Wastewater labs keep asking us about the COD test. Someone stands at the bench dosing concentrated sulphuric acid and dichromate into flask after flask. I want a benchtop gantry sampler that doses both reagents into twelve cooled and stirred vessels. It should also dip an electrode and rinse it between samples. We'd sell about 40 a year to small plant labs with no technician of their own, so one person has to be able to clean it and take the rack out from the front.

It must take their glass: vessels 40.8 mm across and 185 tall with an NS 29 socket and a 43.2 mm bead, 25 x 6 stir bars, 38 x 185 rinsing tubes (at least six beside the rack), 2 litre GL 45 bottles and 12 mm electrodes. Their cooler comes with 13 mm hose. Samples are 50 ml. Each gets up to 30 ml of acid, settable to 0.01 ml, and the rack should be dosed within 15 minutes. The gantry carries a 0.5 kg head at 200 mm/s across and 80 mm/s up and down, over a field of at least 300 x 190 mm so we can offer other racks later. With bottles and hoses it gets 1200 mm of bench, 750 deep and 950 high, and weighs under 40 kg dry. It runs on 230 V, rated 150 W, with USB to a PC. It needs a stop button within reach, the head mustn't drop onto the glass in a power cut, and it has to pass IEC 61010-1.

Parts and labour should stay near 5,500 euros. We're a sheet-metal and machining shop with one fitter for this. There's no moulding here, and I'll pay for one dedicated tool at most, up to about 3,000 euros.

## Design

The glass sets the plan. I put the vessels four across at 57 mm and three deep at 52 mm, and continue the same grid to both sides for seven rinsing tubes. The outermost stations are then 342 mm apart, and that is the X travel. The rows alone need only 104 mm in Y, but the free field asks for 190, so Y gets 210. In Z the electrode must clear the vessel rims at 245 mm above the bench and still reach 20 mm into a 50 ml sample. That takes 157 mm, and I give it 189, so that the tip passes 32 mm above the rims.

**Keeping the front open**

A bridge on two side rails would be stiffest, but its rails and posts would stand beside the trough, where the rack and carrier are handled. I use one beam at the rear and an arm that overhangs forward. An arm of fixed length would always reach over the trough, so the whole arm slides through its carriage. Run to the rear and to the left, it leaves the space above the rack empty.

The overhang costs a moment. At full reach the 0.5 kg head hangs 311 mm ahead of the X rail, the rod and its fittings (0.3 kg) about 279 mm, and the arm (about 1.3 kg) has its centre about 148 mm ahead. That is 1.5 + 0.8 + 1.9 = 4.2 N m. Across a 15 mm rail it makes about 280 N on a row of balls, against a rating of 6.37 kN. The beam has a closed box under the rail's seat. Even if the whole moment goes to one end, the shear in its 2.5 mm web is 4,200 / (2 x 2,290 x 2.5), or 0.4 MPa.

This beam is where I spend the one tool. A 6063 extrusion gives box, belt space, front lip and strip ledge in one section, and only the rail's seat, its shoulder and the rear wall need the mill. Folding it from sheet would leave no seat thick enough to machine. The drawback is that we must buy profile for several years at once.

**Axes**

I rate the steppers at half their holding torque at the current that is set. X has a size 23 motor of 0.55 N m at three quarters of its current, on a belt of 60 mm a turn: 0.206 N m / 9.55 mm = 21.6 N, which I take as 21. Moving 2.7 kg at 2 m/s² takes 5.4 N, and the rest is for wipers, energy chain and hoses. Y has a size 17 motor of 0.26 N m on 40 mm a turn, so 20 N against 4.2 N. At 200 mm/s they turn at only 200 and 300 rpm. Servos with encoders would report lost steps; I left them out to save cost, though I haven't priced them. The axes run open loop and find home at sensors.

The Y rail, 12 mm wide, hangs under a 6 mm aluminium spine. At full reach the head's weight bends spine and rail by about 0.3 mm, taken as two loose bars.

For Z a screw would need a guide beside it. Instead an 8 mm square stainless rod is both guide and rack, and passes straight through the arm's nose. Its 18-tooth pinion has a pitch radius of 7.2 mm. The geared motor gives 0.44 N m, so 61 N peak and 30 N rated, against 8 N of weight. A spring-applied brake of 0.06 N m acts through the 5.2:1 gearbox and holds 0.06 x 5.2 / 0.0072 = 43 N without power. The acetal guides have 0.1 mm of play over 51.5 mm. At the lowered tip, 432 mm below, that grows to about 0.9 mm to either side, while the electrode has 7.6 mm round it at the narrowest part of the socket.

**Thick acid in thin lines**

Syringes on the moving head would make it heavy and put acid drives over the glass. I keep two 10 ml glass syringes on the housing and run PTFE lines of 2 mm bore to two lances, one column apart. The syringe's 14.6 mm bore has 167 mm², so 60 mm of stroke gives 10 ml. A Tr8 x 2 screw on the motor's own shaft makes 0.84 microlitre per half step and locks itself.

At 24 mPa s and 5 mm/s, the acid loses about 51 kPa per metre of line. The suction lines stay under a metre; two metres would need a full vacuum. Delivery at 20 mm/s takes about 4.2 bar by estimate, or 70 N on the plunger, against 130 N rated. One 10 ml cycle is 12 s in, 3 s out and 0.8 s for the valve. The 36 cycles of a rack take 9.5 minutes.

The valves have PTFE plugs and bodies, with steel stems and end stops so that homing does not load the PTFE. A clear guard covers syringes and valves. As the acid behind it is under up to 4.2 bar, a magnet on the guard keeps a switch in the front wall closed. Without the guard, the switch's two contacts cut the drives' 24 V, as the stop button's do. Each bottle has a level probe 30 mm above the suction mouth, which leaves about 390 ml when it warns, more than the 360 ml a rack takes.

**Stirring through a water bath**

Twelve small motors with magnets would mean twelve sets of bearings that wear, right under a water bath. I put twenty coils on one steel plate, so that four poles surround each vessel, and switch them in two phases. Everything between pole and stir bar is non-magnetic: 304 tray, 4 mm PVC floor, 304 carrier, glass. Pole top to bar is 12.5 mm.

The trough joins the cooler in a closed loop and is filled by hand between two marks. At the upper mark the water stands 3 mm above the surface of a 50 ml sample, at the lower one 17 mm below it.

**Making forty a year**

At this number nothing pays for a mould. Housing, base tray and carrier are lasered and folded from 1.5 mm sheet. The housing is 5052 aluminium, as steel would add over 5 kg and use up most of the margin below 40 kg. Base and carrier are 304. Guard, shields, shelves and trough all come from one 4 mm clear PVC sheet, which saves stock and cost. Small blocks are milled from 6061, and those of the tool heads from PVC, because acid drips there. Rails, motors, belts, valves, syringes and glass are bought.

Eight thin leads reach the arm through two energy chains. The reagent and electrode lines arch over the housing in two wrapped bundles. Supply and controller hang on a partition behind the front wall, with their lowest edge about 200 mm above the bench and so above the trough's rim. The stop button has two contacts, one for each of two switches in the drives' 24 V. It stands in a loose box on a lead, so it can go to the bench's front edge, and unplugging it also stops the drives.

The fitter welds the base and fits the stirrer, then the shell, then the beam with its drive. The arm is built aside and goes on with two screws. The burettes go in from behind, followed by the partition and back cover, then guard and shields. Trough, carrier and rack then go in from the front and come out the same way for cleaning. Heads, bottles and pump follow.

**Check against the brief**

- Twelve vessels, two reagents, electrode and rinsing: met, with seven rinsing tubes. Electrode and lances sit on separate heads, changed by hand with one knob.
- Their glass and hose: met. The rack's holes are 42 mm, so a 40.8 mm vessel passes and hangs by its bead in a collar; rinsing tubes stand in 39 mm sleeves and electrodes in 12.3 mm seats, the bottle caps are GL 45, and the trough's couplings take 13 mm hose.
- Cooling and stirring: cooling is missed, as with 30 ml of each reagent the liquid stands 52 mm above the upper water mark. Stirring is to be tested, also whether the three minutes or so between two fillings of acid cool a vessel enough.
- 30 ml each within 15 minutes: about 10 by calculation, to be tested with real acid.
- Settable to 0.01 ml: met, twelve half steps. Dosing accuracy is to be tested.
- Head of 0.5 kg at 200 and 80 mm/s: met by calculation. Hose drag is to be tested.
- Field: met with the trough out, 342 x 210 mm of travel against 300 x 190. Its front 18 mm can be used only with the trough taken out, which leaves 192. Less 0.9 mm for the tip's play and 0.5 mm for the trough's own on its locating screws, that is 190.6. The last 0.6 mm must also cover the electrode's lean in its seat and the tolerances of wall and frame, so 190 with the trough in isn't shown. These have to be added up, and the front wall moved forward if they take more. With the trough's front wall 3 mm further back it would be 189 before any play, and too short.
- Bench space: met, 1,037 mm wide with bottles and pump, about 620 deep and 835 high with hoses, within 1,200 x 750 x 950.
- Mass under 40 kg: estimated at 32 to 35 kg, to be weighed.
- 230 V and 150 W: the voltage is met, the 150 W not shown. They are the supply's output, and its losses come on top. The drives' loads have to be added up and limited to keep the mains draw within 150 W, which is then to be measured.
- USB and stop button: met, with a USB B socket on the left side and a loose stop box that reaches the bench's front edge.
- Head held in a power cut: met, 43 N against 8 N.
- Rack out from the front and cleaning by one person: met. The arm runs to the left rear, and guard, shields and trough come off without tools. Taking the guard off stops the drives.
- One dedicated tool: met in number, the beam's die; its price is not costed and needs a quote to set against the 3,000 euros.
- IEC 61010-1: missed until X and Y have encoders, Z is checked at its sensor and the cooling water stands above the dosed liquid, as a lost step can break glass and spill acid, and a poorly cooled sample can boil and throw it out; then to be tested.
- 5,500 euros: not costed; parts and labour, encoders included, have to be priced before release.

The weak spots are my own trade-offs. A lost step goes unnoticed until the next homing. Nothing mechanical stops Z from being lowered between stations; only the controller prevents it. Either can break glass and spill acid, so the X and Y steppers need encoders that the controller checks before it lowers Z or doses. Z can lose steps too, so the controller must find it raised at its home sensor before X or Y moves; that check has yet to be written. Their price, the room for leads in the chains and a place for the Y encoder, whose motor fills the arm's width, have to be worked out. Once acid is added, the liquid stands above the cooling water. Poorly cooled, 30 ml of acid can boil a sample and throw it out. The controller therefore adds it over three rounds of the rack, one syringe filling at a time. Both water marks must rise above the dosed liquid. As 30 ml of each reagent bring that up to the trough's rim, the trough's walls and the decks round the rinsing tubes must be raised too; how to keep empty rinsing tubes from floating then has to be worked out. The stirrer's poles are 39 mm from each vessel's centre, so its grip on the bars needs an early test. Acid on the 304 carrier and the aluminium handles must be rinsed off promptly.

For you as the buyer: the model that follows has neither the encoders nor the higher water marks, trough walls and decks yet. All of them must be worked out and made before its release.

design.py (build123d, millimetres) builds the pieces and their assembly, and ends with product, the parts list, where each made piece names the folder of its shop programs. Its other words: bodies: what moves as one, the first standing still; joins: how the copies of a body hold; joints: a tree, each at 0 in the pose drawn; couples: gears, screws, belts and cables; cables: drawn only; order: each copy with the way it comes from, and how far; show: about six seconds of the product at work; beside: lies by the product; yearly: how many are made in a year; spec: the ratings, loads, sizes and flows of such a product; drives: what moves each axis; tools: tool points with their payload; unit: two parts of one bought reducer or screw. Part 1 of 5:

FILE: design.py
"""Behr DS 20: a gantry sampler that doses two reagents into twelve cooled and stirred vessels."""

import math

from build123d import *


RIGHT, LEFT, BACK, FRONT, UP, DOWN = (1, 0, 0), (-1, 0, 0), (0, 1, 0), (0, -1, 0), (0, 0, 1), (0, 0, -1)
SIDES = (-1, 1)

# Fasteners, by thread
PITCH = {3: 0.5, 4: 0.7, 5: 0.8}
CLEAR = {3: 3.4, 4: 4.5, 5: 5.5}
CAP_HEAD = {3: (5.5, 3), 4: (7, 4), 5: (8.5, 5)}  # ISO 4762
BUTTON_HEAD = {3: (5.7, 1.65), 4: (7.6, 2.2)}  # ISO 7380
SUNK_HEAD = {3: 6.72, 4: 8.96}  # ISO 10642
KEY = {3: 2, 4: 2.5, 5: 4}
CLINCH_NUT = {3: (4.2, 6.3, 1.5), 4: (5.4, 7.9, 2)}  # shank, body, height
CLINCH_POST = {3: 4.2, 4: 7.1}
RIVET_NUT = {4: (6, 11.5, 5), 6: (9, 14, 6.5)}  # hole, length, thread's length
WASHER = {3: (7, 3.2, 0.5), 4: (9, 4.3, 0.8), 5: (10, 5.3, 1)}  # ISO 7089
SHEET = 1.5  # thickness and inner bend radius of folded pieces
BEND = 2 * SHEET
EDGE_BREAK, LONG_EDGE = 0.25, 30  # on the pieces that are too large to tumble
CLEAR_T = 4  # the blue clear sheet
PIN, PIN_IN_METAL = 3, 2.97  # ISO 2338 m6 pins and their holes
MILL_R = 3.2  # inside corners of milled pieces

X_RANGE, Y_RANGE, Z_RANGE = (-171, 171), (-163, 47), (-170, 19)  # lowered, the electrode stands 20 deep in a sample of 50 ml
STROKE, VALVE_TURN = 60, 145

# Base
BASE_HALF, BASE_FRONT, BASE_BACK = 285, -300, 222
FOOT_D, FOOT_H, FOOT_NUT_T, FEET_Y = 25, 10, 1.5, (-265, 126)
TUBE_W, TUBE_H, TUBE_WALL, TUBE_R = 20, 40, 2, 3
PLUG_T = 3
TUBE_Z = FOOT_H + FOOT_NUT_T
TABLE_Z = TUBE_Z + TUBE_H
TUBE_X, TRAY_HALF = BASE_HALF - TUBE_W / 2, BASE_HALF - TUBE_W
CROSS_Y, CROSS_H = 11, 30  # tube under the front wall
SILL_X, SIDE_FIX_Y = (-200, 0, 100), (110, 195)  # screws of the shell
TRAY_TABS = [(-270, -205), (-165, -10), (30, 190)]  # welded to the side tubes
TRAY_GROMMET, TRAY_EARTH = (-160, 130), (240, 170)
TRAY_PINS = [(s * 230, -26) for s in SIDES]  # screw heads that locate the trough
GROMMET_HOLE = 20  # the leads' plugs pass it

# Stop button, upright in a box of its own. Its lead lets the operator stand it at hand on the bench's front edge, clear of hoses and acid
STOP_AT, STOP_BOX, STOP_HEAD, STOP_GLAND = (440, 45), (50, 32), (30, 19), 14

# Stations: the vessels and the rinsing tubes share one grid
COLUMN, ROW = 57, 52
RACK_X, RACK_Y = 52.5, -188
VESSELS = [(COLUMN * (i - 1.5), ROW * j) for j in (-1, 0, 1) for i in range(4)]
LEFT_TUBES = [(RACK_X - 2.5 * COLUMN, RACK_Y + ROW * j) for j in (-1, 0, 1)] + [(RACK_X - 3.5 * COLUMN, RACK_Y + ROW)]
RIGHT_TUBES = [(RACK_X + 2.5 * COLUMN, RACK_Y + ROW * j) for j in (-1, 0, 1)]

# Stirrer in the base: four poles round each vessel
POLES = [(COLUMN * i, ROW * (j - 1.5)) for j in range(4) for i in range(-2, 3)]
POLE_PLATE, POLE_PLATE_T, STIRRER_DROP = (260, 190), 3, 25
STIRRER_FIX = [(i * 1.5 * COLUMN, j * 1.5 * ROW) for i in SIDES for j in SIDES]
CORE_D, CORE_SPIGOT, CORE_HEAD, CORE_HEAD_T = 10, 6, 16, 2
COIL_D, COIL_H = 24, 21

# Housing
SHELL_HALF, SHELL_DEEP, SHELL_TOP = 284, 220.5, 405
ROOF_Y, ROOF_Z, ROOF_SLOPE = 91, 491, 8
RETURN = 17  # flat length of the shell's flanges
BACK_FIX_X, BACK_FIX_Z = 272, (90, 400)
ROOF_FIX_Y, ROOF_FIX_Z = 159, 447
VENT, VENT_PITCH, VENT_COUNT, VENT_Z = (40, 4), 12, 16, (110, 400)
INLET_Y, INLET_Z, INLET_CUT, INLET_FIX = 120, 89, (27.5, 47.5), 20  # IEC 60320 C14 with fuse and switch
EARTH_Y, EARTH_Z = 35, 87
BACK_EARTH = (240, 100)
CLIPS = {-1: (170, 300), 1: (117, 349)}  # y, z of the hose clip on each side
CLIP_REACH, CLIP_BORE, CLIP_T = 12, 8, 1.2
USB_Y, USB_Z, USB_HOLE = 180, 200, 22.3
# Sockets on the left side, as y, z. No plug fits a socket of another kind: M8 with three poles for the 5 V level probes,
# M8 with four for the stop button, M12 for the 24 V pump, coaxial for the electrode
LEVEL_SOCKETS, STOP_SOCKET, PUMP_OUTLET, PROBE_SOCKET = [(125, 110), (155, 110)], (185, 155), (185, 110), (185, 250)
M8 = dict(plug=8, mount=12, hole=12.2, nut=18, long=34)  # IEC 61076-2-104
M12 = dict(plug=12, mount=16, hole=16.2, nut=22, long=44)  # IEC 61076-2-101, coding A
SOCKET_TAIL = 9
DUCT_DEEP, DUCT_Z, DUCT_KNOB_X, DUCT_KNOB_Z = 10, (384, 404), 220, 394
DUCT_LANES, DUCT_LEVELS = (-2.3, -6.3), (400.2, 387.5)  # y and z of the reagent lines; those under pressure lie at the wall, clear of the cover's edge
PARTITION_X, PARTITION_TOP = (-260, 100), 424
PARTITION_FIX_X, PARTITION_FIX_Z, PARTITION_FOOT_Y = (-220, -90, 80), 414, 103
LEADS_X = 15  # where the arm's leads pass the partition and the beam's floor
PARTITION_GROMMET = (LEADS_X, 365)
SUPPLY_AT, SUPPLY_SIZE, SUPPLY_HOLES = (15, 250), (159, 97, 30), (117, 77)
BOARD_AT, BOARD_SIZE, BOARD_T, BOARD_LIFT = (-162, 280), (180, 130), 1.6, 10
BOARD_HOLES = [(x, y) for x in (-85, 0, 85) for y in (-60, 60)]
BOARD_MOTOR_X, BOARD_EDGE_Y = (-72, -53, -34, -15, 15, 34, 53, 72), 58
BOARD_SENSOR_X = (-73, -60, -47, -34, -21, 12, 25)
BOARD_LAMP_X, BOARD_STOP_X, BOARD_PUMP_X, BOARD_SUPPLY_X = -10, 40, 53, 70
BOARD_PROBE, BOARD_USB, BOARD_BRAKE, BOARD_GUARD = (-84, -20), (10, -22), (48, -8), (0, 20)
XH_PITCH, PH_PITCH = 2.5, 2  # JST XH and PH plugs

# Beam, from its lower front edge
BEAM_HALF, BEAM_DEEP, BEAM_HIGH, BEAM_WALL, BEAM_REAR = 281, 90, 99, 4, 6
CAP_T, CAP_HIGH = 4, 100
CAP_FIX = [(22, 61), (85, 87), (84, 6)]
SHELF_Y, SHELF_Z, WEB_T = 42, (57, 65), 2.5  # seat of the X rail, on a closed box
RAIL_EDGE = 1.5  # height of the shoulder that the X rail is laid against
LEDGE_Y, LEDGE_Z = 80, (84, 92)
LIP_T, LIP_H = 6, 17
BEAM_FIX = [(s * 271, y) for s in SIDES for y in (52, 70)]
LAMP_X, LAMP_Z = -247, 15
BEAM_CABLE, LAMP_CABLE = (LEADS_X, 54, 20), (LAMP_X, 25, 14)  # x, y, hole
JAW_ACCESS_X = 118  # way for the key to the belt jaw's screws
STRIP_Y, STRIP_T, RIB_PITCH, RIB_GAP, RIB_DEEP, RIB_END = 25, 5, 8, 3, 1.5, 78
RIB_COUNT = 69
STRIP_FIX = [(x, 85) for x in (-260, -130, 0, 130, 260)]

# X drive
ARM_X = -4.5
RAIL_15 = dict(w=15, h=10, hole=3.5, sink=4.5, top=16, gap=4, block=(58.8, 32), fix=(25, 25), deep=4)
RAIL_12 = dict(w=12, h=8, hole=3.5, sink=4.5, top=13, gap=3, block=(45.4, 27), fix=(20, 20), deep=3.5)
RAIL_9 = dict(w=9, h=6.5, hole=3.5, sink=3.5, top=10, gap=2, block=(39.9, 20), fix=(16, 15), deep=3)
X_RAIL_Y, X_RAIL_L, X_BLOCK_AT = 24, 466, 31
X_RAIL_HOLES = [40 * (k - 5.5) for k in range(12)]
HTD3 = dict(pitch=3, back=0.8, land=0.38, depth=1.22, width=9, flange=23, hub=6)
GT2 = dict(pitch=2, back=0.38, land=0.25, depth=0.75, width=6, flange=16, hub=7)
PULLEY_TEETH = 20
X_MOTOR_X, X_SPAN, X_BELT_Y, X_BELT_Z = 245, 498, 74.5, 35
NEMA_23 = dict(side=56.4, fix=47.14, pilot=38.1, rise=1.6, shaft=6.35)
NEMA_17 = dict(side=42.3, fix=31, pilot=22, rise=2, shaft=5)
PLATE_HALF, PLATE_Y, PLATE_T = 62, (5.5, 75), 7
PLATE_Z = SHELF_Z[1] + RAIL_15["top"]
X_CLAMP_HALF, X_CLAMP_Y, X_JAW_T, X_CLAMP_FIX = 15, (58, 79.5), 6, (9, 63.5)
X_CLAMP_Z = round(X_BELT_Z + PULLEY_TEETH * HTD3["pitch"] / math.tau + HTD3["back"], 2)
SENSOR, SENSOR_EYE, SENSOR_LIFT = (12, 10, 7), 8, 3  # home sensor; its face ahead of its screw; its spacer
X_SENSOR, X_SENSOR_LIFT = (ARM_X - 243.5, 35), RAIL_15["top"]  # level with the carriage plate, it looks to the rear
X_FLAG, X_FLAG_GAP = 15, 2  # the plate's flag passes in front of it: its length and its gap
X_SENSOR_LEAD_X, X_SENSOR_Z = X_SENSOR[0] - 15, SHELL_TOP + PLATE_Z + SENSOR[2] / 2  # its lead drops beyond the flag's reach
BUMPER, X_OVERRUN = (8, 4), 1.5  # the carriage plate meets a rubber bumper so far beyond each end of the travel
X_STOP, X_STOP_SEAT = (20, 13, 24), 9  # the block that carries the bumper; height of its screw's seat
X_STOP_AT = X_RANGE[1] + PLATE_HALF + X_OVERRUN + BUMPER[1] + X_STOP[0] / 2
X_STOP_Y, X_BUFFER_Z = X_RAIL_Y - (RAIL_15["w"] - X_STOP[1]) / 2, RAIL_15["top"] + PLATE_T / 2

# Saddle between carriage and arm
NECK_Y, NECK_HALF, EAR_HALF, EAR_T, EAR_FIX = (5.5, 21), 27, 40, 6, (34, 13)
SADDLE_H, SADDLE_T, SADDLE_FRONT = 17, 5, -28
NECK_NOTCH = (3, 21, 15)  # for the arm's leads: from and to in x, floor in y

# Arm, from the middle of its nose's lower edge
NOSE_Y, ARM_Z, ARM_SIDE, ARM_L, NOSE_T, TAIL_T = -100, 517, 57, 292, 4, 3
ARM_IN = ARM_SIDE / 2 - SHEET
ARM_ROOF = ARM_SIDE - SHEET
TAIL_PLAY = 0.4  # round the tail cap, for the powder coat and the scatter of the cover's bends
NOSE_FIX = [(-24, 29), (21, 51.5), (21, 7)]
COVER_FIX_Y, COVER_FIX_Z, COVER_LEFT_Y = 10, (15, 46), (154, 254)
Z_HOUSING_Y = 20  # rear face
SPINE_X, SPINE_Z, SPINE_FIX_X = (-ARM_IN, 7.5), (6, 12), (-22, -12)
SPINE_Y, SPINE_SEAT = Z_HOUSING_Y - 1.5, 5  # its end stands in a groove of the Z housing; wall under the screws there
SPINE_MID = sum(SPINE_Z) / 2
Y_RAIL_Y, Y_RAIL_L = 154, 265
Y_RAIL_HOLES = [25 * (k - 4.5) for k in range(10)]
Y_IDLER_Y, Y_SPAN, Y_BELT_X, Y_BELT_Z = 13, 252, 21.5, 33.3
Y_MOTOR_Y = Y_IDLER_Y + Y_SPAN
Y_PLATE_T, Y_PLATE_FIX_Y = 3, (254, 279)
FINGER_X, FINGER_HEAD_X, FINGER_Y, FINGER_HALF, FINGER_FIX = (19.5, 26), 11.5, 82, 9, 5
FINGER_HEAD_T, FINGER_TAIL = 5, 38.5  # the Y chain runs under the head and is screwed to the tail
FINGER_Z = SPINE_Z[0] - RAIL_12["top"]
FINGER_H = round(Y_BELT_Z - PULLEY_TEETH * GT2["pitch"] / math.tau - GT2["back"] - FINGER_Z, 2)
Y_JAW_T, Y_JAW_FIX_X = 4, 14.7
Y_BUFFER_X, Y_BUFFER_Z, BUMPER_STEM = 22.5, (17, 6), 3.2  # in the Z housing and the tail cap; the finger meets them 2 and 1.5 beyond the travel
Y_SENSOR, Z_SENSOR, Y_SENSOR_LEAD = (-22.5, 38), (0, 24.5), (-25, 54)

# Energy chains, 5 x 5 inside and 10 in pitch: one lies on the beam's floor, the other on its side on the spine
CHAIN_WIDE, CHAIN_HIGH, CHAIN_IN = 8.7, 8, 5
CHAIN_END, CHAIN_TAB, CHAIN_FIX = 12.5, 2, 8.3  # an end bracket: its length, its tab's thickness, its screw
CHAIN_MID = CHAIN_TAB + CHAIN_IN / 2
X_CHAIN_R, X_CHAIN_LINKS, X_CHAIN_Y = 28, 27, 50
X_CHAIN_SEAT = BEAM_WALL + 2 * X_CHAIN_R
Y_CHAIN_R, Y_CHAIN_LINKS, Y_CHAIN_Z, Y_CHAIN_ENDS = 15, 18, 16.65, (173, 108)  # fixed and moving end; at the buffers 19 and 33 of the chain are to spare
ANCHOR_X = (0.5 - ARM_IN, FINGER_X[0] - 2 * (CHAIN_MID + Y_CHAIN_R))
ANCHOR_Y, ANCHOR_H, ANCHOR_FIX_Y = (176, 203), 10, (189, 198)
LEAD_WAY_X, LEAD_GROOVE, LEAD_HOLE = 9.5, (11, 1.2), 14  # the leads' way over the carriage plate; the clamp pinches them in the groove
LEAD_CLAMP, LEAD_CLAMP_Y, LEAD_CLAMP_FIX = (26, 8), 28, 9

# Z drive
ROD, ROD_PLAY, ROD_Z = 8, 0.05, (465, 776)
ROD_LAND, ROD_ROOM = (1.8, 2.5), 0.5  # a plain rebate, as deep as the teeth and behind them, takes the guides; room round the teeth
GUIDE, GUIDE_R, GUIDES_Z = (13, 11, 8), 2.2, (6.5, 50)
ROD_Y = NOSE_T + ROD_PLAY + ROD / 2
ROD_HOLES, ROD_HOLE_D, ROD_STOP_Z = range(510, 751, 15), 2.5, 750
MODULE, PINION_TEETH, PINION_FACE, PINION_HUB, BACKLASH = 0.8, 18, 6, 12, 0.06
RACK_GAPS = range(-11, 72)  # counted from the pinion
PINION_X, PINION_Z = -(ROD / 2 - MODULE + MODULE * PINION_TEETH / 2), 37.5
GEARBOX = dict(d=32, long=28, pilot=16, rise=1.4, shaft=6, out=15, motor=(28, 45), fix=[(0, -13), (0, 13)], deep=5)
BRAKE_L, MAGNET, MAGNET_Z, HALL, HALL_NOSE = 25, (3, 2), 515, (8, 10, 7), (4, 8)
WRAP_D, WRAP_R, WRAP_PITCH = 7, 1.8, 14  # the spiral band round the hose bundles
HOSE_CLAMP, HOSE_CLAMP_Z, BUNDLE_D, BUNDLE_PINCHED, STRAP_FIX, STRAP = (22, 29, 14), 770, 9, 8, 7.75, (22, 8, 3)

# Heads, from the middle of the bar's lower rear edge
HEAD_Y, HEAD_Z = -108, 453
BAR, BAR_WEB, BAR_GAP = (78, 25, 15), 8, 39
LANCE_Y, LANCE_D, LANCE_SCREW_Z = -16, 12, 8  # the 12 mm shaft of a standard laboratory electrode
LANCE_SEAT, LANCE_RIM, LANCE_PORT_Z = LANCE_D + 0.3, 15, 17
HEAD_KNOB_Z, HEAD_DOWELS, HEAD_DOWEL_Z, FRAME_FIX_X = 10, (-9, 9), 5, 15
FRAME, FRAME_WING, FRAME_BLOCK, FRAME_RAIL = (65, 30), 3, 20, 8.5
FRAME_SEAT, FRAME_THREAD = 3.4, 5.2  # depth of the screws' seats in the bar, and of their blind threads in the frame
FRAME_WINDOW = [(12.5, 9), (22, 9), (12.5, 29)]
FRAME_LIP = (17, 8)  # deep, high
STEM_D, STEM_L, STEM_IN, STEM_Y = 3, 88, 6, -13
Z_FOOT, Z_FOOT_FIX = (28, 20, 44), (27, 37)
BRACKET, BRACKET_LOW, BRACKET_BOSS, BRACKET_FIX = (35, 32, 14), -10, (24, 7), (12, 4)
BRACKET_SLOT, BRACKET_LIP = 8.4, 4
PARK_Y, TIP_Z = -91.5, -195

# Burettes, from the valve's centre on the wall
BURETTE_X, VALVE_Z = (158, 221), 345
VALVE_D, VALVE_DEEP, VALVE_FIX, VALVE_PLUG, PORT_ANGLE, PORT_D = 30, 22, 11, 10, 35, 6.35  # ports 1/4-28 UNF
VALVE_FOOT, VALVE_POST, VALVE_STEM, VALVE_SQUARE, PLUG_HEAD = 27.6, 5, 12, 9, (15, 6)
SYRINGE_Y, BARREL_D, BARREL_BORE, BARREL_Z = -12, 17, 14.6, (-93.5, -22)
SLOT_W, SLOT_Z = 11, (-167, -86)
DRIVE_X, DRIVE_Z, DRIVE_T, DRIVE_STUDS = (-22, 35), (-212, 24), 6, [(29, -206), (29, 18), (-16, -45)]
DRIVE_Y = SHEET + DRIVE_T
SCREW_Y, MOTOR_Z, MOTOR_SHELF_T, MOTOR_SHELF_FIX = 34, -198, 8, 8
SLIDE_Z, SLIDE_H, SLIDE_ARM, WING_T, NUT_FIX = -95, 24, (9, 10), 5.5, 8
S_RAIL_X, S_RAIL_Z, S_RAIL_L, S_RAIL_HOLES = 22, -137, 105, (-40, -20, 0, 20, 40)
S_SENSOR, S_SENSOR_LIFT = (-18, -97), 8  # it sees the slide's flank

# Guard and shields
GUARD_Y, GUARD_HALF, GUARD_Z = -24, 282, (128, 498)
GUARD_SWITCH, GUARD_NOSE, GUARD_MAGNET = (LEADS_X, 300), 11, (14, 4, 8)  # the switch's x and z, and its reach; the magnet on the guard stands 5 off its nose
KNOB_X, KNOB_Z, STANDOFF_D = 273, (364, 231, 95), 10
SPIGOT_D = 6.5  # guard and shields hang on the standoffs' spigots while their knobs are out
SHIELD_X, SHIELD_Y, SHIELD_Z = 264, GUARD_Y - CLEAR_T, 53
SHIELD_W, SHIELD_DEEP, SHIELD_H, SHIELD_CHAMFER = 99, 122, 445, 32
WING_X = SHIELD_X + SHIELD_W - CLEAR_T
PARK_SHELF, FLOOR_SHELF_W, SHELVES_Z = (72, 116), 95, (286, 221, 55)
PARK_X, GLASS_D, GLASS_H = 315, 38, 185
PARK_TUBES_Y = [PARK_Y + s * COLUMN / 2 for s in SIDES]

# Trough, carrier and rack
TROUGH, TROUGH_Y = (522, 245, 112), -156.5  # leaves the electrode 192 of the Y travel
TROUGH_FLOOR = TABLE_Z + CLEAR_T
TROUGH_EAR, PEG_D, PEGS = (20, 16), 12, [(s * 190, 80) for s in SIDES]  # the pegs locate the carrier
LEVEL_X, LEVEL_L, LEVELS_Z, LEVEL_MARK = -203, 17, (91, 111), (1, 0.3)
UNIONS, UNION_THREAD, UNION_D, UNION_SEAT = [(-235, 116), (-178, 120)], 28, 34, 1.7
SIDE_PORT_AT, SIDE_PORT_TURNS = 20, (20, 150)
SIDE_PORT, SIDE_PORT_FACE, SIDE_SEAL = 10, 15, 1.3  # M10 x 1; its flat seat; its gasket as squeezed
NOZZLE, NOZZLE_TILT, ELBOW_H = (-47, 146), 15, 20  # the elbow outside the wall points its tail at the hose
HOSE_D, HOSE_BORE, HOSE_BARB = 14, 10, 11.2  # the barb stretches the hose by 12 %, and the nut squeezes its wall there by 30 %
CARRIER_X, CARRIER_Y, CARRIER_HALF, CARRIER_DEEP, CARRIER_H = 6, -162, 233, 108, 115
GUSSET, CARRIER_RAIL = (52, 12, 106), (92, 17)  # foot, top, height; half length, flat
CARRIER_FIX_Y, CARRIER_FIX_Z = (-70, 70), 12
CARRIER_LIP = 7  # folded up along both long edges of the floor
DECK_Z, DECK_Y, DECK_FIX_Y, DECK_FIX_Z, DECK_LIP = 102, (-106, 54), (-83, 11), 92, 10
DECK_EDGE = (-70, 162)  # free edges of the left and the right deck
SLEEVE_D, SLEEVE_H, SLEEVE_RIM, SLEEVE_RIM_T, SLEEVE_BORE = 43, 40, 46, 3, 39
SLEEVE_RING = (48, 6)  # cemented on under the deck
HANDLE, HANDLE_LEG, HANDLE_BAR, HANDLE_IN = (107, 32, 12), 12, 9, 10
HANDLE_FIX = (HANDLE[0] - HANDLE_LEG) / 2
RACK, RACK_LIP, RACK_Z, RACK_HOLE, RACK_HANDLE_Z = (224, 160), 11, (169, 199), 42, -8.5
POSTS = [(i * COLUMN, j * 68) for i in SIDES for j in SIDES]
POST_D, SPACER_D = 20, 8
POST_TOP, POST_TAPER = 12, 12  # the tops lead the vessels in
KEY_POST, KEY_POST_D, KEY_RISE, KEY_HOLE = (0, ROW / 2), 12, 12, 22  # a rack that is turned round lands on this post
VESSEL_D, VESSEL_H, VESSEL_Z, VESSEL_NECK, VESSEL_SHOULDER, SOCKET = 40.8, 185, 60, 32.5, (155, 165), 29.2  # socket NS 29
VESSEL_RIM, VESSEL_PLAY = (34.5, 4), 0.25
BEAD_D, BEAD_Z = 43.2, (147, 151)  # a rolled bead, wider than the rack's holes, by which the glass hangs in its collar
COLLAR_D, COLLAR_H, COLLAR_TOP, COLLAR_FOOT = 48, 28, 38.5, (46, 1.5)
COLLAR_THREAD, COLLAR_PITCH, COLLAR_RUN_OUT = 45, 1, 2  # between the collar and the ring under the bead
FILLED = 4  # the front row holds samples

# Bottles
BOTTLES, BOTTLE_D, BOTTLE_H, GL45 = [(-447, -65), (-445, 75)], 136, 252, 45
SHOULDER_BEADS = [(58.8, 162), (55, 167.5)]  # radius, height
DIP_X, DIP_D, DIP_L, DIP_BORE = (-4, 11), 6.5, 250, 4
RESERVE = 30  # the level probe ends so far above the suction tube's mouth: 390 ml, more than the 360 that a rack takes

# Pump, from the middle of its front panel's foot
PUMP_AT, PUMP_HALF, PUMP_Y, PUMP_H, HOOD_R = (461, -165, 0), 61, (-3, 127), 84, 3
PUMP_FOOT, PUMP_FEET = (12, 6), [(s * 42, y) for s in SIDES for y in (15, 107)]
PUMP_REAR, HOOD_FIX_X, HOOD_FIX_Z = PUMP_Y[1] - SHEET, 40, 71
PUMP_AXIS, PUMP_THUMB = (-24, 35), 29
PUMP_DRIVE = dict(d=36, long=39.5, pilot=22, rise=2.5, shaft=8, out=20, motor=(35.8, 57), fix=[(i * 9.9, j * 9.9) for i in SIDES for j in SIDES], deep=7)
PUMP_PLATE, PUMP_PLATE_T = (70, 65), 4
TRACK_R, TRACK_OUT, TRACK_TOP, TRACK_DEEP, TRACK_FLOOR, TRACK_SCREW = 19.5, 23, 38, 19, 2, 29
TRACK_WINDOW, TRACK_FRONT, TRACK_SINK, TRACK_SLOT, FLOOR_D = 33, 2.3, 6.5, 3.6, 41
ROTOR_D, ROTOR_T, ROTOR_HUB, ROLLER_D, ROLLER_AT, ROLLER_L, ROTOR_ANGLE = 36, 3, 15, 9, 12.3, 11, 15
ROTOR_PLAY = 0.06  # on the motor's D shaft
PUMP_TUBE, PUMP_BORE = 4.8, 1.6
DIAL, DIAL_TICKS, DIAL_R, POT_TAB = (32, 62), range(-40, 221, 26), (13, 17), 7.8
ROCKERS = [(27, 31, 21), (46, 31, 15)]  # x, z, width
SPEED_BOARD, SPEED_BOARD_AT, SPEED_BOARD_LIFT = (46, 60), (28, 75), 8
SPEED_BOARD_HOLES = [(i * 19, j * 26) for i in SIDES for j in SIDES]
SPEED_INLET, SPEED_PLUGS = (0, 24), [(-11, -17), (1, -17), (11, -17)]  # potentiometer, motor, switch
PUMP_INLET = (SPEED_BOARD_AT[0], 45)


# Features

def block(x, y, z, mode=Mode.ADD):
    """A box between the limits x, y and z."""
    with Locations((min(x), min(y), min(z))):
        Box(*(abs(b - a) for a, b in (x, y, z)), align=Align.MIN, mode=mode)


def boss(at, way, d, length, mode=Mode.ADD):
    with Locations(Plane(at, z_dir=way)):
        Cylinder(d / 2, length, align=(Align.CENTER, Align.CENTER, Align.MIN), mode=mode)


def drill(points, way, d, depth):
    with Locations(*[Plane(p, z_dir=way) for p in points]):
        Cylinder(d / 2, depth, align=(Align.CENTER, Align.CENTER, Align.MIN), mode=Mode.SUBTRACT)


def tap(points, way, thread, depth):
    """Blind threads, with the core hole two pitches deeper."""
    drill(points, way, thread, depth)
    drill(points, way, thread - PITCH[thread], depth + 2 * PITCH[thread])


def countersink(points, way, thread, depth, hole=None):
    drill(points, way, hole or CLEAR[thread], depth)
    with Locations(*[Plane(p, z_dir=way) for p in points]):
        Cone(SUNK_HEAD[thread] / 2, 1, SUNK_HEAD[thread] / 2 - 1, align=(Align.CENTER, Align.CENTER, Align.MIN), mode=Mode.SUBTRACT)


def counterbore(points, way, seat, depth):
    """For M3 cap screws."""
    drill(points, way, CLEAR[3], depth)
    drill(points, way, 6, seat)


def outline(points, radii=None):
    """A polygon; radii gives the fillets by the corners' numbers."""
    with BuildSketch() as sketch:
        Polygon(*points, align=None)
        for k, r in (radii or {}).items():
            fillet(sketch.vertices().sort_by_distance((*points[k], 0))[0], r)
    return sketch.sketch


def prism(plane, sketch, length, mode=Mode.ADD):
    extrude(plane * sketch, amount=length, dir=plane.z_dir, mode=mode)


def turned(points, radii=None, mode=Mode.ADD):
    """A half section (radius, height), revolved about z."""
    revolve(Plane.XZ * outline(points, radii), Axis.Z, mode=mode)


def flange(a, b, inside, out, leg, t=SHEET, r=SHEET, angle=90):
    """A bend on the edge a-b of a sheet's inner face, and the leg after it: a length, or an outline along and across the edge."""
    a, b, inside, out = map(Vector, (a, b, inside, out))
    along, width = (b - a).normalized(), (b - a).length
    hinge = Axis(a + inside * r, out.cross(inside))
    corners = leg if isinstance(leg, list) else [(0, 0), (width, 0), (width, leg), (0, leg)]
    flat = Face(Wire.make_polygon([a + along * u + out * v for u, v in corners]))
    add(Solid.revolve(Face(Wire.make_polygon([a, b, b - inside * t, a - inside * t])), angle, hinge))
    add(Solid.extrude(flat, -inside * t).rotate(hinge, angle))


def break_edges(sheet, size):
    """A folded piece's long cut edges, on both sides; holes for screws and clinch nuts stay sharp. With a size of 0 it is as the laser leaves it."""
    if size:
        cut = sheet.faces().filter_by(lambda face: face.area < SHEET * sum(edge.length for edge in face.edges()) / 2)
        rims = set(cut.edges())
        chamfer([edge for edge in (sheet.faces() - cut).edges() if edge in rims and edge.length > LONG_EDGE], size)


def mitred(width, length):
    return [(0, 0), (width, 0), (width - length, length), (length, length)]


def grid(u, v, at=(0, 0)):
    return [(at[0] + i * u / 2, at[1] + j * v / 2) for i in SIDES for j in SIDES]


def polar(radius, degrees):
    return radius * math.cos(math.radians(degrees)), radius * math.sin(math.radians(degrees))


# Base

def make_side_tube():
    """Along y at the frame's own y; underside at z = 0."""
    length = BASE_BACK - BASE_FRONT - 2 * PLUG_T
    with BuildPart() as tube:
        with BuildSketch(Plane.XZ.offset(PLUG_T - BASE_BACK)):
            with Locations((0, TUBE_H / 2)):
                RectangleRounded(TUBE_W, TUBE_H, TUBE_R)
                RectangleRounded(TUBE_W - 2 * TUBE_WALL, TUBE_H - 2 * TUBE_WALL, TUBE_R - TUBE_WALL, mode=Mode.SUBTRACT)
        extrude(amount=length)
        drill([(0, y, 0) for y in FEET_Y], UP, RIVET_NUT[6][0], TUBE_WALL)
        countersink([(0, y, TUBE_H) for y in SIDE_FIX_Y], DOWN, 4, TUBE_WALL, RIVET_NUT[4][0])
    return tube.part


def make_cross_tube():
    with BuildPart() as tube:
        with BuildSketch(Plane.YZ):
            RectangleRounded(TUBE_W, CROSS_H, TUBE_R)
            RectangleRounded(TUBE_W - 2 * TUBE_WALL, CROSS_H - 2 * TUBE_WALL, TUBE_R - TUBE_WALL, mode=Mode.SUBTRACT)
        extrude(amount=TRAY_HALF, both=True)
        countersink([(x, 0, CROSS_H / 2) for x in SILL_X], DOWN, 4, TUBE_WALL, RIVET_NUT[4][0])
    return tube.part


TRAY_NUTS = [(x, PARTITION_FOOT_Y) for x in PARTITION_FIX_X] + TRAY_PINS


def make_base_tray(broken=EDGE_BREAK):
    """Top face at z = 0."""
    ends = (BASE_FRONT + 1 + BEND, BASE_BACK - 1 - BEND)
    with BuildPart() as tray:
        block((-TRAY_HALF, TRAY_HALF), ends, (-SHEET, 0))
        for y, out in zip(ends, (FRONT, BACK)):
            flange((-TRAY_HALF, y, -SHEET), (TRAY_HALF, y, -SHEET), DOWN, out, TUBE_H - BEND)
        for s in SIDES:
            for a, b in TRAY_TABS:
                block((s * (TRAY_HALF - BEND), s * TRAY_HALF), (a - 2, b + 2), (-SHEET, 0), Mode.SUBTRACT)
                flange((s * (TRAY_HALF - BEND), a, -SHEET), (s * (TRAY_HALF - BEND), b, -SHEET), DOWN, (s, 0, 0), RETURN)
        drill([(x, CROSS_Y, 0) for x in SILL_X] + [(*TRAY_EARTH, 0)], DOWN, CLEAR[4], SHEET)
        drill(TRAY_NUTS, DOWN, CLINCH_NUT[4][0], SHEET)
        drill([(RACK_X + x, RACK_Y + y, 0) for x, y in STIRRER_FIX], DOWN, CLINCH_POST[4], SHEET)
        drill([TRAY_GROMMET], DOWN, GROMMET_HOLE, SHEET)
        break_edges(tray, broken)
    return tray.part


def make_pole_plate():
    with BuildPart() as plate:
        with BuildSketch():
            RectangleRounded(*POLE_PLATE, 5)
        extrude(amount=-POLE_PLATE_T)
        drill(POLES, DOWN, CORE_SPIGOT, POLE_PLATE_T)
        drill(STIRRER_FIX, DOWN, CLEAR[4], POLE_PLATE_T)
    return plate.part


def make_pole_core():
    spigot = CORE_SPIGOT / 2 + 0.015  # press fit, 0.06 tight with the zinc on spigot and hole; the tray keeps the core from lifting
    with BuildPart() as core:
        turned([(0, -POLE_PLATE_T), (spigot - 0.3, -POLE_PLATE_T), (spigot, 0.3 - POLE_PLATE_T), (spigot, 0), (CORE_D / 2, 0), (CORE_D / 2, COIL_H),
                (CORE_HEAD / 2, COIL_H), (CORE_HEAD / 2, COIL_H + CORE_HEAD_T), (0, COIL_H + CORE_HEAD_T)])
    return core.part


# Housing; its pieces have their origin on the bench under the middle of the front wall

def roof(y):
    return ROOF_Z - (y - ROOF_Y) * math.tan(math.radians(ROOF_SLOPE))


def make_shell(broken=EDGE_BREAK):
    low, high, inner = TABLE_Z + BEND, SHELL_TOP - BEND, SHELL_HALF - SHEET
    rear, relief = SHELL_DEEP - BEND, 2
    side = [(low, BEND), (high, BEND), (high, ROOF_Y), (ROOF_Z, ROOF_Y), (roof(SHELL_DEEP), SHELL_DEEP), (SHELL_TOP + 20 + relief, SHELL_DEEP),
            (SHELL_TOP + 20 + relief, rear - relief), (SHELL_TOP + 20, rear - relief), (SHELL_TOP + 20, rear), (low, rear)]
    with BuildPart() as shell:
        block((BEND - SHELL_HALF, SHELL_HALF - BEND), (0, SHEET), (low, SHELL_TOP))
        flange((-TRAY_HALF + 5, SHEET, low), (TRAY_HALF - 5, SHEET, low), BACK, DOWN, RETURN)
        for s in SIDES:
            edge = s * (SHELL_HALF - BEND)
            flange((edge, SHEET, low), (edge, SHEET, high), BACK, (s, 0, 0), [(z - low, y - BEND) for z, y in side])
            flange((s * inner, 24, low), (s * inner, rear - 4, low), (-s, 0, 0), DOWN, RETURN - 3)
            flange((s * inner, 24, high), (s * inner, ROOF_Y - 5, high), (-s, 0, 0), UP, RETURN)
            flange((s * inner, rear, low + 8), (s * inner, rear, SHELL_TOP + 20), (-s, 0, 0), BACK, RETURN)
            drill([(s * TUBE_X, y, TABLE_Z) for y in SIDE_FIX_Y], UP, CLEAR[4], SHEET)
            drill([(s * BACK_FIX_X, SHELL_DEEP, z) for z in BACK_FIX_Z], FRONT, CLINCH_NUT[4][0], SHEET)
            drill([(s * inner, ROOF_FIX_Y, ROOF_FIX_Z)], (s, 0, 0), CLEAR[4], SHEET)
            drill([(s * inner, *CLIPS[s])], (s, 0, 0), CLINCH_NUT[4][0], SHEET)
            drill([(s * KNOB_X, 0, z) for z in KNOB_Z], BACK, 4, SHEET)
            drill([(s * DUCT_KNOB_X, 0, DUCT_KNOB_Z)], BACK, CLEAR[4], SHEET)
        drill([(x, CROSS_Y, TABLE_Z) for x in SILL_X], UP, CLEAR[4], SHEET)
        drill([(x, y, SHELL_TOP) for x, y in BEAM_FIX], DOWN, CLINCH_NUT[4][0], SHEET)
        for x in BURETTE_X:
            block((x - SLOT_W / 2, x + SLOT_W / 2), (0, SHEET), [VALVE_Z + z for z in SLOT_Z], Mode.SUBTRACT)
            drill([(x, 0, VALVE_Z)], BACK, VALVE_FOOT + 0.4, SHEET)
            drill([(x + u, 0, VALVE_Z + v) for u, v in DRIVE_STUDS], BACK, 4, SHEET)
        with Locations((inner, INLET_Y, INLET_Z)):
            Box(2 * SHEET, *INLET_CUT, mode=Mode.SUBTRACT)
        drill([(inner, INLET_Y + s * INLET_FIX, INLET_Z) for s in SIDES], RIGHT, CLINCH_NUT[3][0], SHEET)
        drill([(inner, EARTH_Y, EARTH_Z)], RIGHT, CLEAR[4], SHEET)
        drill([(-inner, *p) for p in (*LEVEL_SOCKETS, STOP_SOCKET, PROBE_SOCKET)], LEFT, M8["hole"], SHEET)
        drill([(-inner, *PUMP_OUTLET)], LEFT, M12["hole"], SHEET)
        drill([(-inner, USB_Y, USB_Z)], LEFT, USB_HOLE, SHEET)
        drill([(GUARD_SWITCH[0], 0, GUARD_SWITCH[1])], BACK, M8["hole"], SHEET)
        break_edges(shell, broken)
    return shell.part


def make_back_cover(broken=EDGE_BREAK):
    half, turn = SHELL_HALF - SHEET, 90 - ROOF_SLOPE
    forward, under = Vector(0, -1, math.tan(math.radians(ROOF_SLOPE))).normalized(), Vector(0, -math.tan(math.radians(ROOF_SLOPE)), -1).normalized()
    top = roof(SHELL_DEEP + SHEET) - BEND * math.tan(math.radians(turn / 2))
    start = Vector(0, SHELL_DEEP - SHEET, top) - under * SHEET  # where the roof's underside leaves the bend
    long, wide = (start.Y - ROOF_Y) / -forward.Y, 2 * (half - 0.2)
    tab, relief = (45, 85), 2
    edge = [(0, 0), (0, tab[0] - relief), (5, tab[0] - relief), (5, tab[0]), (BEND - 0.2, tab[0]), (BEND - 0.2, tab[1]), (5, tab[1]), (5, tab[1] + relief), (0, tab[1] + relief), (0, long)]
    with BuildPart() as cover:
        block((-wide / 2, wide / 2), (SHELL_DEEP, SHELL_DEEP + SHEET), (TABLE_Z + 1, top))
        flange((-wide / 2, SHELL_DEEP, top), (wide / 2, SHELL_DEEP, top), FRONT, UP, edge + [(wide - u, v) for u, v in edge[::-1]], angle=turn)
        for s in SIDES:
            a, b = (start + forward * v + Vector(s * (half - BEND), 0, 0) for v in tab)
            flange(a, b, under, (s, 0, 0), 40)
            drill([(s * half, ROOF_FIX_Y, ROOF_FIX_Z)], (-s, 0, 0), CLINCH_NUT[4][0], SHEET)
            drill([(s * BACK_FIX_X, SHELL_DEEP, z) for z in BACK_FIX_Z], BACK, CLEAR[4], SHEET)
        drill([(BACK_EARTH[0], SHELL_DEEP, BACK_EARTH[1])], BACK, CLEAR[4], SHEET)
        with BuildSketch(Plane.XZ.offset(-SHELL_DEEP)):
            with Locations(*[(-100, z) for z in VENT_Z]), GridLocations(VENT_PITCH, 0, VENT_COUNT, 1):
                SlotOverall(*VENT, rotation=90)
        extrude(amount=-SHEET, mode=Mode.SUBTRACT)
        break_edges(cover, broken)
    return cover.part


def make_partition():
    rear = BEAM_DEEP + SHEET
    with BuildPart() as wall:
        block(PARTITION_X, (BEAM_DEEP, rear), (TABLE_Z + BEND, PARTITION_TOP))
        flange((PARTITION_X[0], rear, TABLE_Z + BEND), (PARTITION_X[1], rear, TABLE_Z + BEND), BACK, DOWN, RETURN)
        drill([(x, PARTITION_FOOT_Y, TABLE_Z) for x in PARTITION_FIX_X], UP, CLEAR[4], SHEET)
        drill([(x, rear, PARTITION_FIX_Z) for x in PARTITION_FIX_X], FRONT, CLEAR[4], SHEET)
        drill([(x, rear, z) for x, z in grid(*SUPPLY_HOLES, SUPPLY_AT)], FRONT, CLEAR[3], SHEET)
        drill([(BOARD_AT[0] + x, rear, BOARD_AT[1] + z) for x, z in BOARD_HOLES], FRONT, CLINCH_POST[3], SHEET)
        drill([(PARTITION_GROMMET[0], rear, PARTITION_GROMMET[1])], FRONT, GROMMET_HOLE, SHEET)
    return wall.part


def make_duct_cover():
    inner = SHEET - DUCT_DEEP
    with BuildPart() as duct:
        block((-BEAM_HALF, BEAM_HALF), (-DUCT_DEEP, inner), (DUCT_Z[0], DUCT_Z[1] - BEND))
        flange((-BEAM_HALF, inner, DUCT_Z[1] - BEND), (BEAM_HALF, inner, DUCT_Z[1] - BEND), BACK, UP, DUCT_DEEP - BEND - 0.3)
        drill([(s * DUCT_KNOB_X, inner, DUCT_KNOB_Z) for s in SIDES], FRONT, CLEAR[4], SHEET)
    return duct.part


def bare_board(size, holes):
    with BuildPart() as board:
        with BuildSketch():
            Rectangle(*size)
        extrude(amount=BOARD_T)
        drill(holes, UP, 3.2, BOARD_T)
    return board.part


def make_controller_board():
    return bare_board(BOARD_SIZE, BOARD_HOLES)


# Beam and X carriage

def beam_section(stock=0):
    """stock: what the extrusion carries on the rail's seat and shoulder."""
    rear, corner, edge = BEAM_DEEP - BEAM_REAR, 78, X_RAIL_Y - RAIL_15["w"] / 2 + stock
    seat, shoulder = SHELF_Z[1] + stock, SHELF_Z[1] + RAIL_EDGE
    return [(0, 0), (SHEET, 0), (SHEET, -LIP_H), (SHEET + LIP_T, -LIP_H), (SHEET + LIP_T, 0), (BEAM_DEEP, 0), (BEAM_DEEP, LEDGE_Z[1]), (LEDGE_Y, LEDGE_Z[1]),
            (LEDGE_Y, LEDGE_Z[0]), (rear, LEDGE_Z[0] - 4), (rear, 14), (corner, 8), (corner, BEAM_WALL), (SHELF_Y, BEAM_WALL),
            (SHELF_Y, seat), (edge, seat), (edge, shoulder), (BEAM_WALL, shoulder), (BEAM_WALL, BEAM_HIGH), (0, BEAM_HIGH)]


BEAM_CHAMBER = [(BEAM_WALL, BEAM_WALL), (SHELF_Y - WEB_T, BEAM_WALL), (SHELF_Y - WEB_T, SHELF_Z[0]), (BEAM_WALL, SHELF_Z[0])]


def make_beam():
    shelf_t = SHELF_Z[1] - SHELF_Z[0]
    with BuildPart() as beam:
        prism(Plane.YZ.offset(-BEAM_HALF), outline(beam_section()), 2 * BEAM_HALF)
        prism(Plane.YZ.offset(-BEAM_HALF), outline(BEAM_CHAMBER), 2 * BEAM_HALF, Mode.SUBTRACT)
        drill([(ARM_X + x, X_RAIL_Y, SHELF_Z[1]) for x in X_RAIL_HOLES] + [(*X_SENSOR, SHELF_Z[1])], DOWN, 3, shelf_t)
        drill([(ARM_X + s * X_STOP_AT, X_STOP_Y, SHELF_Z[1]) for s in SIDES], DOWN, 4, shelf_t)
        tap([(x, y, LEDGE_Z[1]) for x, y in STRIP_FIX], DOWN, 3, 6)
        drill(BEAM_FIX, UP, CLEAR[4], BEAM_WALL)
        for x, y, hole in (BEAM_CABLE, LAMP_CABLE):
            drill([(x, y)], UP, hole, BEAM_WALL)
        drill([(JAW_ACCESS_X, X_CLAMP_FIX[1])], UP, CLEAR[5], BEAM_WALL)
        drill([(ARM_X - X_CLAMP_HALF + CHAIN_FIX, X_CHAIN_Y)], UP, 3, BEAM_WALL)
        drill([(X_MOTOR_X, BEAM_DEEP, X_BELT_Z)], FRONT, NEMA_23["pilot"] + 0.1, BEAM_REAR)  # NEMA 23 face
        drill([(x, BEAM_DEEP, z) for x, z in grid(NEMA_23["fix"], NEMA_23["fix"], (X_MOTOR_X, X_BELT_Z))], FRONT, 4, 2 * BEAM_REAR)
        drill([(x, BEAM_DEEP, PARTITION_FIX_Z - SHELL_TOP) for x in PARTITION_FIX_X], FRONT, 4, 2 * BEAM_REAR)
        with BuildSketch(Plane.XZ.offset(-BEAM_DEEP)):
            with Locations((X_MOTOR_X - X_SPAN, X_BELT_Z)):
                SlotOverall(14, CLEAR[5])  # the idler moves here to tension the belt
        extrude(amount=BEAM_REAR, mode=Mode.SUBTRACT)
        drill([(s * DUCT_KNOB_X, SHEET, DUCT_KNOB_Z - SHELL_TOP) for s in SIDES], BACK, 4, LIP_T)
        drill([(LAMP_X, 0, LAMP_Z)], BACK, 5.1, BEAM_WALL)
        for s in SIDES:
            tap([(s * BEAM_HALF, y, z) for y, z in CAP_FIX], (-s, 0, 0), 3, 8)
    return beam.part


def make_end_cap():
    with BuildPart() as cap:
        block((0, CAP_T), (0, BEAM_DEEP), (0, CAP_HIGH))
        drill([(0, y, z) for y, z in CAP_FIX], RIGHT, CLEAR[3], CAP_T)
    return cap.part


def make_top_strip():
    with BuildPart() as strip:
        block((-BEAM_HALF, BEAM_HALF), (STRIP_Y, BEAM_DEEP), (-STRIP_T, 0))
        with BuildSketch():
            with Locations((0, RIB_END - BEAM_DEEP / 2)), GridLocations(RIB_PITCH, 0, RIB_COUNT, 1):
                SlotOverall(BEAM_DEEP, RIB_GAP, rotation=90)
        extrude(amount=-RIB_DEEP, mode=Mode.SUBTRACT)
        countersink(STRIP_FIX, DOWN, 3, STRIP_T)
    return strip.part


def make_x_stop():
    """Its bumper looks along -x; the rail's shoulder keeps it from turning on its screw."""
    long, wide, high = X_STOP
    with BuildPart() as stop:
        block((-long / 2, long / 2), (-wide / 2, wide / 2), (0, high))
        drill([(0, 0, high)], DOWN, CLEAR[4], high)
        drill([(0, 0, high)], DOWN, CAP_HEAD[4][0] + 1, high - X_STOP_SEAT)
        drill([(-long / 2, 0, X_BUFFER_Z)], RIGHT, BUMPER_STEM, 3)
    return stop.part


X_BLOCK_FIX = [p for s in SIDES for p in grid(*RAIL_15["fix"], (s * X_BLOCK_AT, X_RAIL_Y))]

def make_carriage_plate():
    (front, rear), tip, flag = PLATE_Y, -PLATE_HALF - X_FLAG, X_SENSOR[1] + SENSOR_EYE + X_FLAG_GAP
    plan = [(-PLATE_HALF, front), (PLATE_HALF, front), (PLATE_HALF, rear), (tip, rear), (tip, flag), (-PLATE_HALF, flag)]
    with BuildPart() as plate:
        prism(Plane.XY, outline(plan, {0: 3, 1: 3, 2: 3, 3: 3, 5: MILL_R}), PLATE_T)
        countersink([(x, y, PLATE_T) for x, y in X_BLOCK_FIX], DOWN, 3, PLATE_T)
        countersink([(s * X_CLAMP_FIX[0], X_CLAMP_FIX[1], PLATE_T) for s in SIDES], DOWN, 4, PLATE_T)
        drill([(s * EAR_FIX[0], EAR_FIX[1]) for s in SIDES], UP, 4, PLATE_T)
        drill([(LEAD_WAY_X, X_CHAIN_Y)], UP, LEAD_HOLE, PLATE_T)
        with BuildSketch(Plane.XY.offset(PLATE_T)):
            with Locations((LEAD_WAY_X, (NECK_NOTCH[2] + X_CHAIN_Y) / 2)):
                RectangleRounded(LEAD_GROOVE[0], X_CHAIN_Y - NECK_NOTCH[2], MILL_R)
        extrude(amount=-LEAD_GROOVE[1], mode=Mode.SUBTRACT)
        drill([(LEAD_WAY_X + s * LEAD_CLAMP_FIX, LEAD_CLAMP_Y) for s in SIDES], UP, 3, PLATE_T)
    return plate.part


def make_lead_clamp():
    with BuildPart() as clamp:
        with BuildSketch():
            RectangleRounded(*LEAD_CLAMP, 2)
        extrude(amount=SHEET)
        drill([(s * LEAD_CLAMP_FIX, 0) for s in SIDES], UP, CLEAR[3], SHEET)
    return clamp.part


def make_x_belt_clamp():
    high = PLATE_Z - X_CLAMP_Z
    with BuildPart() as clamp:
        block((-X_CLAMP_HALF, X_CLAMP_HALF), X_CLAMP_Y, (0, high))
        block((-X_CLAMP_HALF, X_CLAMP_HALF), (X_CHAIN_Y - 5, X_CLAMP_Y[0]), (0, X_CHAIN_SEAT - X_CLAMP_Z))
        tap([(CHAIN_FIX - X_CLAMP_HALF, X_CHAIN_Y, X_CHAIN_SEAT - X_CLAMP_Z)], DOWN, 3, 7.5)
        tap([(s * X_CLAMP_FIX[0], X_CLAMP_FIX[1], high) for s in SIDES], DOWN, 4, 11)
        tap([(s * X_CLAMP_FIX[0], X_CLAMP_FIX[1], 0) for s in SIDES], UP, 3, 8)
    return clamp.part


def belt_rebate(form):
    """Squeezes the belt by a fifth."""
    return round(0.8 * (form["back"] + form["land"] + form["depth"]), 1)


def make_x_belt_jaw():
    with BuildPart() as jaw:
        block((-X_CLAMP_HALF, X_CLAMP_HALF), X_CLAMP_Y, (-X_JAW_T, 0))
        block((-X_CLAMP_HALF, X_CLAMP_HALF), (X_BELT_Y - HTD3["width"] / 2 - 0.5, X_CLAMP_Y[1]), (-belt_rebate(HTD3), 0), Mode.SUBTRACT)
        drill([(s * X_CLAMP_FIX[0], X_CLAMP_FIX[1]) for s in SIDES], DOWN, CLEAR[3], X_JAW_T)
    return jaw.part


FINGER_FIX_XY = [(sum(FINGER_X) / 2, NOSE_Y + FINGER_Y + s * FINGER_FIX) for s in SIDES]


def make_saddle():
    under = SADDLE_H - SADDLE_T
    with BuildPart() as saddle:
        block((-EAR_HALF, EAR_HALF), NECK_Y, (0, EAR_T))
        block((-NECK_HALF, NECK_HALF), NECK_Y, (0, SADDLE_H))
        block((-NECK_HALF, NECK_HALF), (SADDLE_FRONT, NECK_Y[1]), (under, SADDLE_H))
        left, right, floor = NECK_NOTCH
        prism(Plane.XY, outline([(left, floor), (right, floor), (right, 2 * floor), (left, 2 * floor)], {0: MILL_R, 1: MILL_R}), SADDLE_H, Mode.SUBTRACT)
        drill([(s * EAR_FIX[0], EAR_FIX[1]) for s in SIDES], UP, CLEAR[4], EAR_T)
        counterbore([(x, y, 0) for x, y in grid(*RAIL_12["fix"]) if y > 0], UP, under, SADDLE_H)
        countersink([(x, y, under) for x, y in grid(*RAIL_12["fix"]) + FINGER_FIX_XY if y < 0], UP, 3, SADDLE_T)
    return saddle.part


def make_finger():
    head, half = FINGER_H - FINGER_HEAD_T, FINGER_HALF
    with BuildPart() as finger:
        wall = [(-half, 0), (FINGER_TAIL, 0), (FINGER_TAIL, head), (half, head), (half, FINGER_H), (-half, FINGER_H)]
        prism(Plane.YZ.offset(FINGER_X[0]), outline(wall, {3: MILL_R}), FINGER_X[1] - FINGER_X[0])
        block((FINGER_HEAD_X, FINGER_X[0]), (-half, half), (head, FINGER_H))
        tap([(sum(FINGER_X) / 2, s * FINGER_FIX, 0) for s in SIDES], UP, 3, 7)
        drill([(Y_JAW_FIX_X, s * FINGER_FIX, FINGER_H) for s in SIDES], DOWN, 3, FINGER_HEAD_T)
        drill([(FINGER_X[0], Y_CHAIN_ENDS[1] + CHAIN_FIX - FINGER_Y, Y_CHAIN_Z - FINGER_Z)], RIGHT, 3, FINGER_X[1] - FINGER_X[0])
    return finger.part


def make_y_belt_jaw():
    with BuildPart() as jaw:
        block((FINGER_HEAD_X, FINGER_X[1]), (-FINGER_HALF, FINGER_HALF), (0, Y_JAW_T))
        block((Y_BELT_X - GT2["width"] / 2 - 0.5, FINGER_X[1]), (-FINGER_HALF, FINGER_HALF), (0, belt_rebate(GT2)), Mode.SUBTRACT)
        drill([(Y_JAW_FIX_X, s * FINGER_FIX) for s in SIDES], UP, CLEAR[3], Y_JAW_T)
    return jaw.part


# Arm

def arm_lining(low, play=0):
    """What fits inside the cover."""
    half, top = ARM_IN - play, ARM_ROOF - play
    return outline([(-half, low), (half, low), (half, top), (-half, top)], {2: 2, 3: 2})


ANCHOR_FIX = [(sum(ANCHOR_X) / 2, y) for y in ANCHOR_FIX_Y]


def make_spine():
    thick, tail = SPINE_Z[1] - SPINE_Z[0], ARM_L - TAIL_T
    with BuildPart() as spine:
        block(SPINE_X, (SPINE_Y, tail), SPINE_Z)
        with BuildSketch(Plane.XY.offset(SPINE_Z[0])):
            with Locations((SPINE_X[0], Y_SENSOR_LEAD[1])):
                SlotOverall(9, 7)  # the Y sensor's lead is laid in from the side
        extrude(amount=thick, mode=Mode.SUBTRACT)
        drill([(0, Y_RAIL_Y + y, SPINE_Z[0]) for y in Y_RAIL_HOLES] + [(*p, SPINE_Z[0]) for p in (Y_SENSOR, Z_SENSOR)], UP, 3, thick)
        drill([(*p, SPINE_Z[0]) for p in ANCHOR_FIX], UP, CLEAR[3], thick)
        tap([(x, SPINE_Y, SPINE_MID) for x in SPINE_FIX_X], BACK, 3, 8.5)
        tap([(x, tail, SPINE_MID) for x in SPINE_FIX_X], FRONT, 3, 8.5)
        tap([(SPINE_X[1], y, SPINE_MID) for y in Y_PLATE_FIX_Y], LEFT, 3, 7)
        tap([(SPINE_X[0], y, SPINE_MID) for y in COVER_LEFT_Y], RIGHT, 3, 8)
    return spine.part


def make_chain_anchor():
    with BuildPart() as anchor:
        block(ANCHOR_X, ANCHOR_Y, (0, ANCHOR_H))
        drill(ANCHOR_FIX, UP, 3, ANCHOR_H)
        drill([(ANCHOR_X[0], Y_CHAIN_ENDS[0] + CHAIN_FIX, Y_CHAIN_Z - SPINE_Z[1])], RIGHT, 3, ANCHOR_X[1] - ANCHOR_X[0])
    return anchor.part


def make_z_housing():
    deep, guide = Z_HOUSING_Y - NOSE_T, ROD + 2 * ROD_ROOM
    notch_x, notch_half = Y_BELT_X - 5, GT2["flange"] / 2 + 1.3
    with BuildPart() as housing:
        prism(Plane.XZ.offset(-Z_HOUSING_Y), arm_lining(1), deep)
        notch = [(notch_x, Y_BELT_Z - notch_half), (ARM_SIDE, Y_BELT_Z - notch_half), (ARM_SIDE, Y_BELT_Z + notch_half), (notch_x, Y_BELT_Z + notch_half)]
        prism(Plane.XZ.offset(-Z_HOUSING_Y), outline(notch, {0: MILL_R, 3: MILL_R}), deep, Mode.SUBTRACT)
        block((-guide / 2, guide / 2), (NOSE_T, NOSE_T + guide), (0, ARM_SIDE), Mode.SUBTRACT)
        with BuildSketch(Plane.XZ.offset(-NOSE_T)):
            with Locations(*[(0, z) for z in GUIDES_Z]):
                RectangleRounded(GUIDE[0], GUIDE[2], GUIDE_R)
        extrude(amount=-GUIDE[1], mode=Mode.SUBTRACT)
        block((-ARM_IN, ARM_IN), (SPINE_Y, Z_HOUSING_Y), (SPINE_Z[0] - 0.03, SPINE_Z[1] + 0.03), Mode.SUBTRACT)  # squares the rod to the spine
        drill([(PINION_X, NOSE_T, PINION_Z)], BACK, MODULE * (PINION_TEETH + 2) + 1.2, guide)
        drill([(PINION_X, NOSE_T, PINION_Z)], BACK, GEARBOX["pilot"] + 0.1, deep)
        counterbore([(PINION_X + x, NOSE_T, PINION_Z + z) for x, z in GEARBOX["fix"]], BACK, deep - 6, deep)
        counterbore([(x, NOSE_T, SPINE_MID) for x in SPINE_FIX_X], BACK, SPINE_Y - SPINE_SEAT - NOSE_T, deep)
        drill([(Z_SENSOR[0], Z_HOUSING_Y, SPINE_Z[1] + HALL[2] / 2)], FRONT, HALL_NOSE[0] + 0.5, deep - guide)  # for the home switch's nose
        tap([(x, NOSE_T, z) for x, z in NOSE_FIX], BACK, 3, 9)
        for s in SIDES:
            tap([(s * ARM_IN, COVER_FIX_Y, z) for z in COVER_FIX_Z], (-s, 0, 0), 3, 7.5)
        drill([(notch_x, Y_IDLER_Y, Y_BELT_Z)], LEFT, PIN_IN_METAL, 10)  # the cover keeps the idler's pin in
        drill([(Y_BUFFER_X, Z_HOUSING_Y, Y_BUFFER_Z[0])], FRONT, BUMPER_STEM, 3)
    return housing.part


def make_rod_guide():
    """Bears on three plain faces of the rod and stands clear of its teeth; the nose cap is the fourth face. Its front at y = 0."""
    right, back, ends = ROD / 2 + ROD_PLAY, ROD + 2 * ROD_PLAY, (-GUIDE[2], GUIDE[2])
    with BuildPart() as guide:
        with BuildSketch(Plane.XZ):
            RectangleRounded(GUIDE[0] + 0.03, GUIDE[2] + 0.03, GUIDE_R + 0.015)  # press fit
        extrude(amount=-GUIDE[1])
        block((ROD_LAND[0] - right, right), (0, back), ends, Mode.SUBTRACT)
        block((-ROD / 2 - ROD_ROOM, right), (0, ROD - ROD_LAND[1] + ROD_ROOM), ends, Mode.SUBTRACT)
    return guide.part


def make_nose_cap():
    with BuildPart() as cap:
        half = ARM_SIDE / 2
        prism(Plane.XZ.offset(-NOSE_T), outline([(-half, 0), (half, 0), (half, ARM_SIDE), (-half, ARM_SIDE)], {2: BEND, 3: BEND}), NOSE_T)
        drill([(x, 0, z) for x, z in NOSE_FIX], BACK, CLEAR[3], NOSE_T)
    return cap.part


def make_tail_cap():
    with BuildPart() as cap:
        prism(Plane.XZ, arm_lining(0, TAIL_PLAY), TAIL_T)
        countersink([(x, 0, SPINE_MID) for x in SPINE_FIX_X], FRONT, 3, TAIL_T)
        drill([(Y_BUFFER_X, 0, Y_BUFFER_Z[1])], FRONT, BUMPER_STEM, TAIL_T)
    return cap.part


Y_MOTOR_FIX = grid(NEMA_17["fix"], NEMA_17["fix"], (Y_MOTOR_Y, Y_BELT_Z))
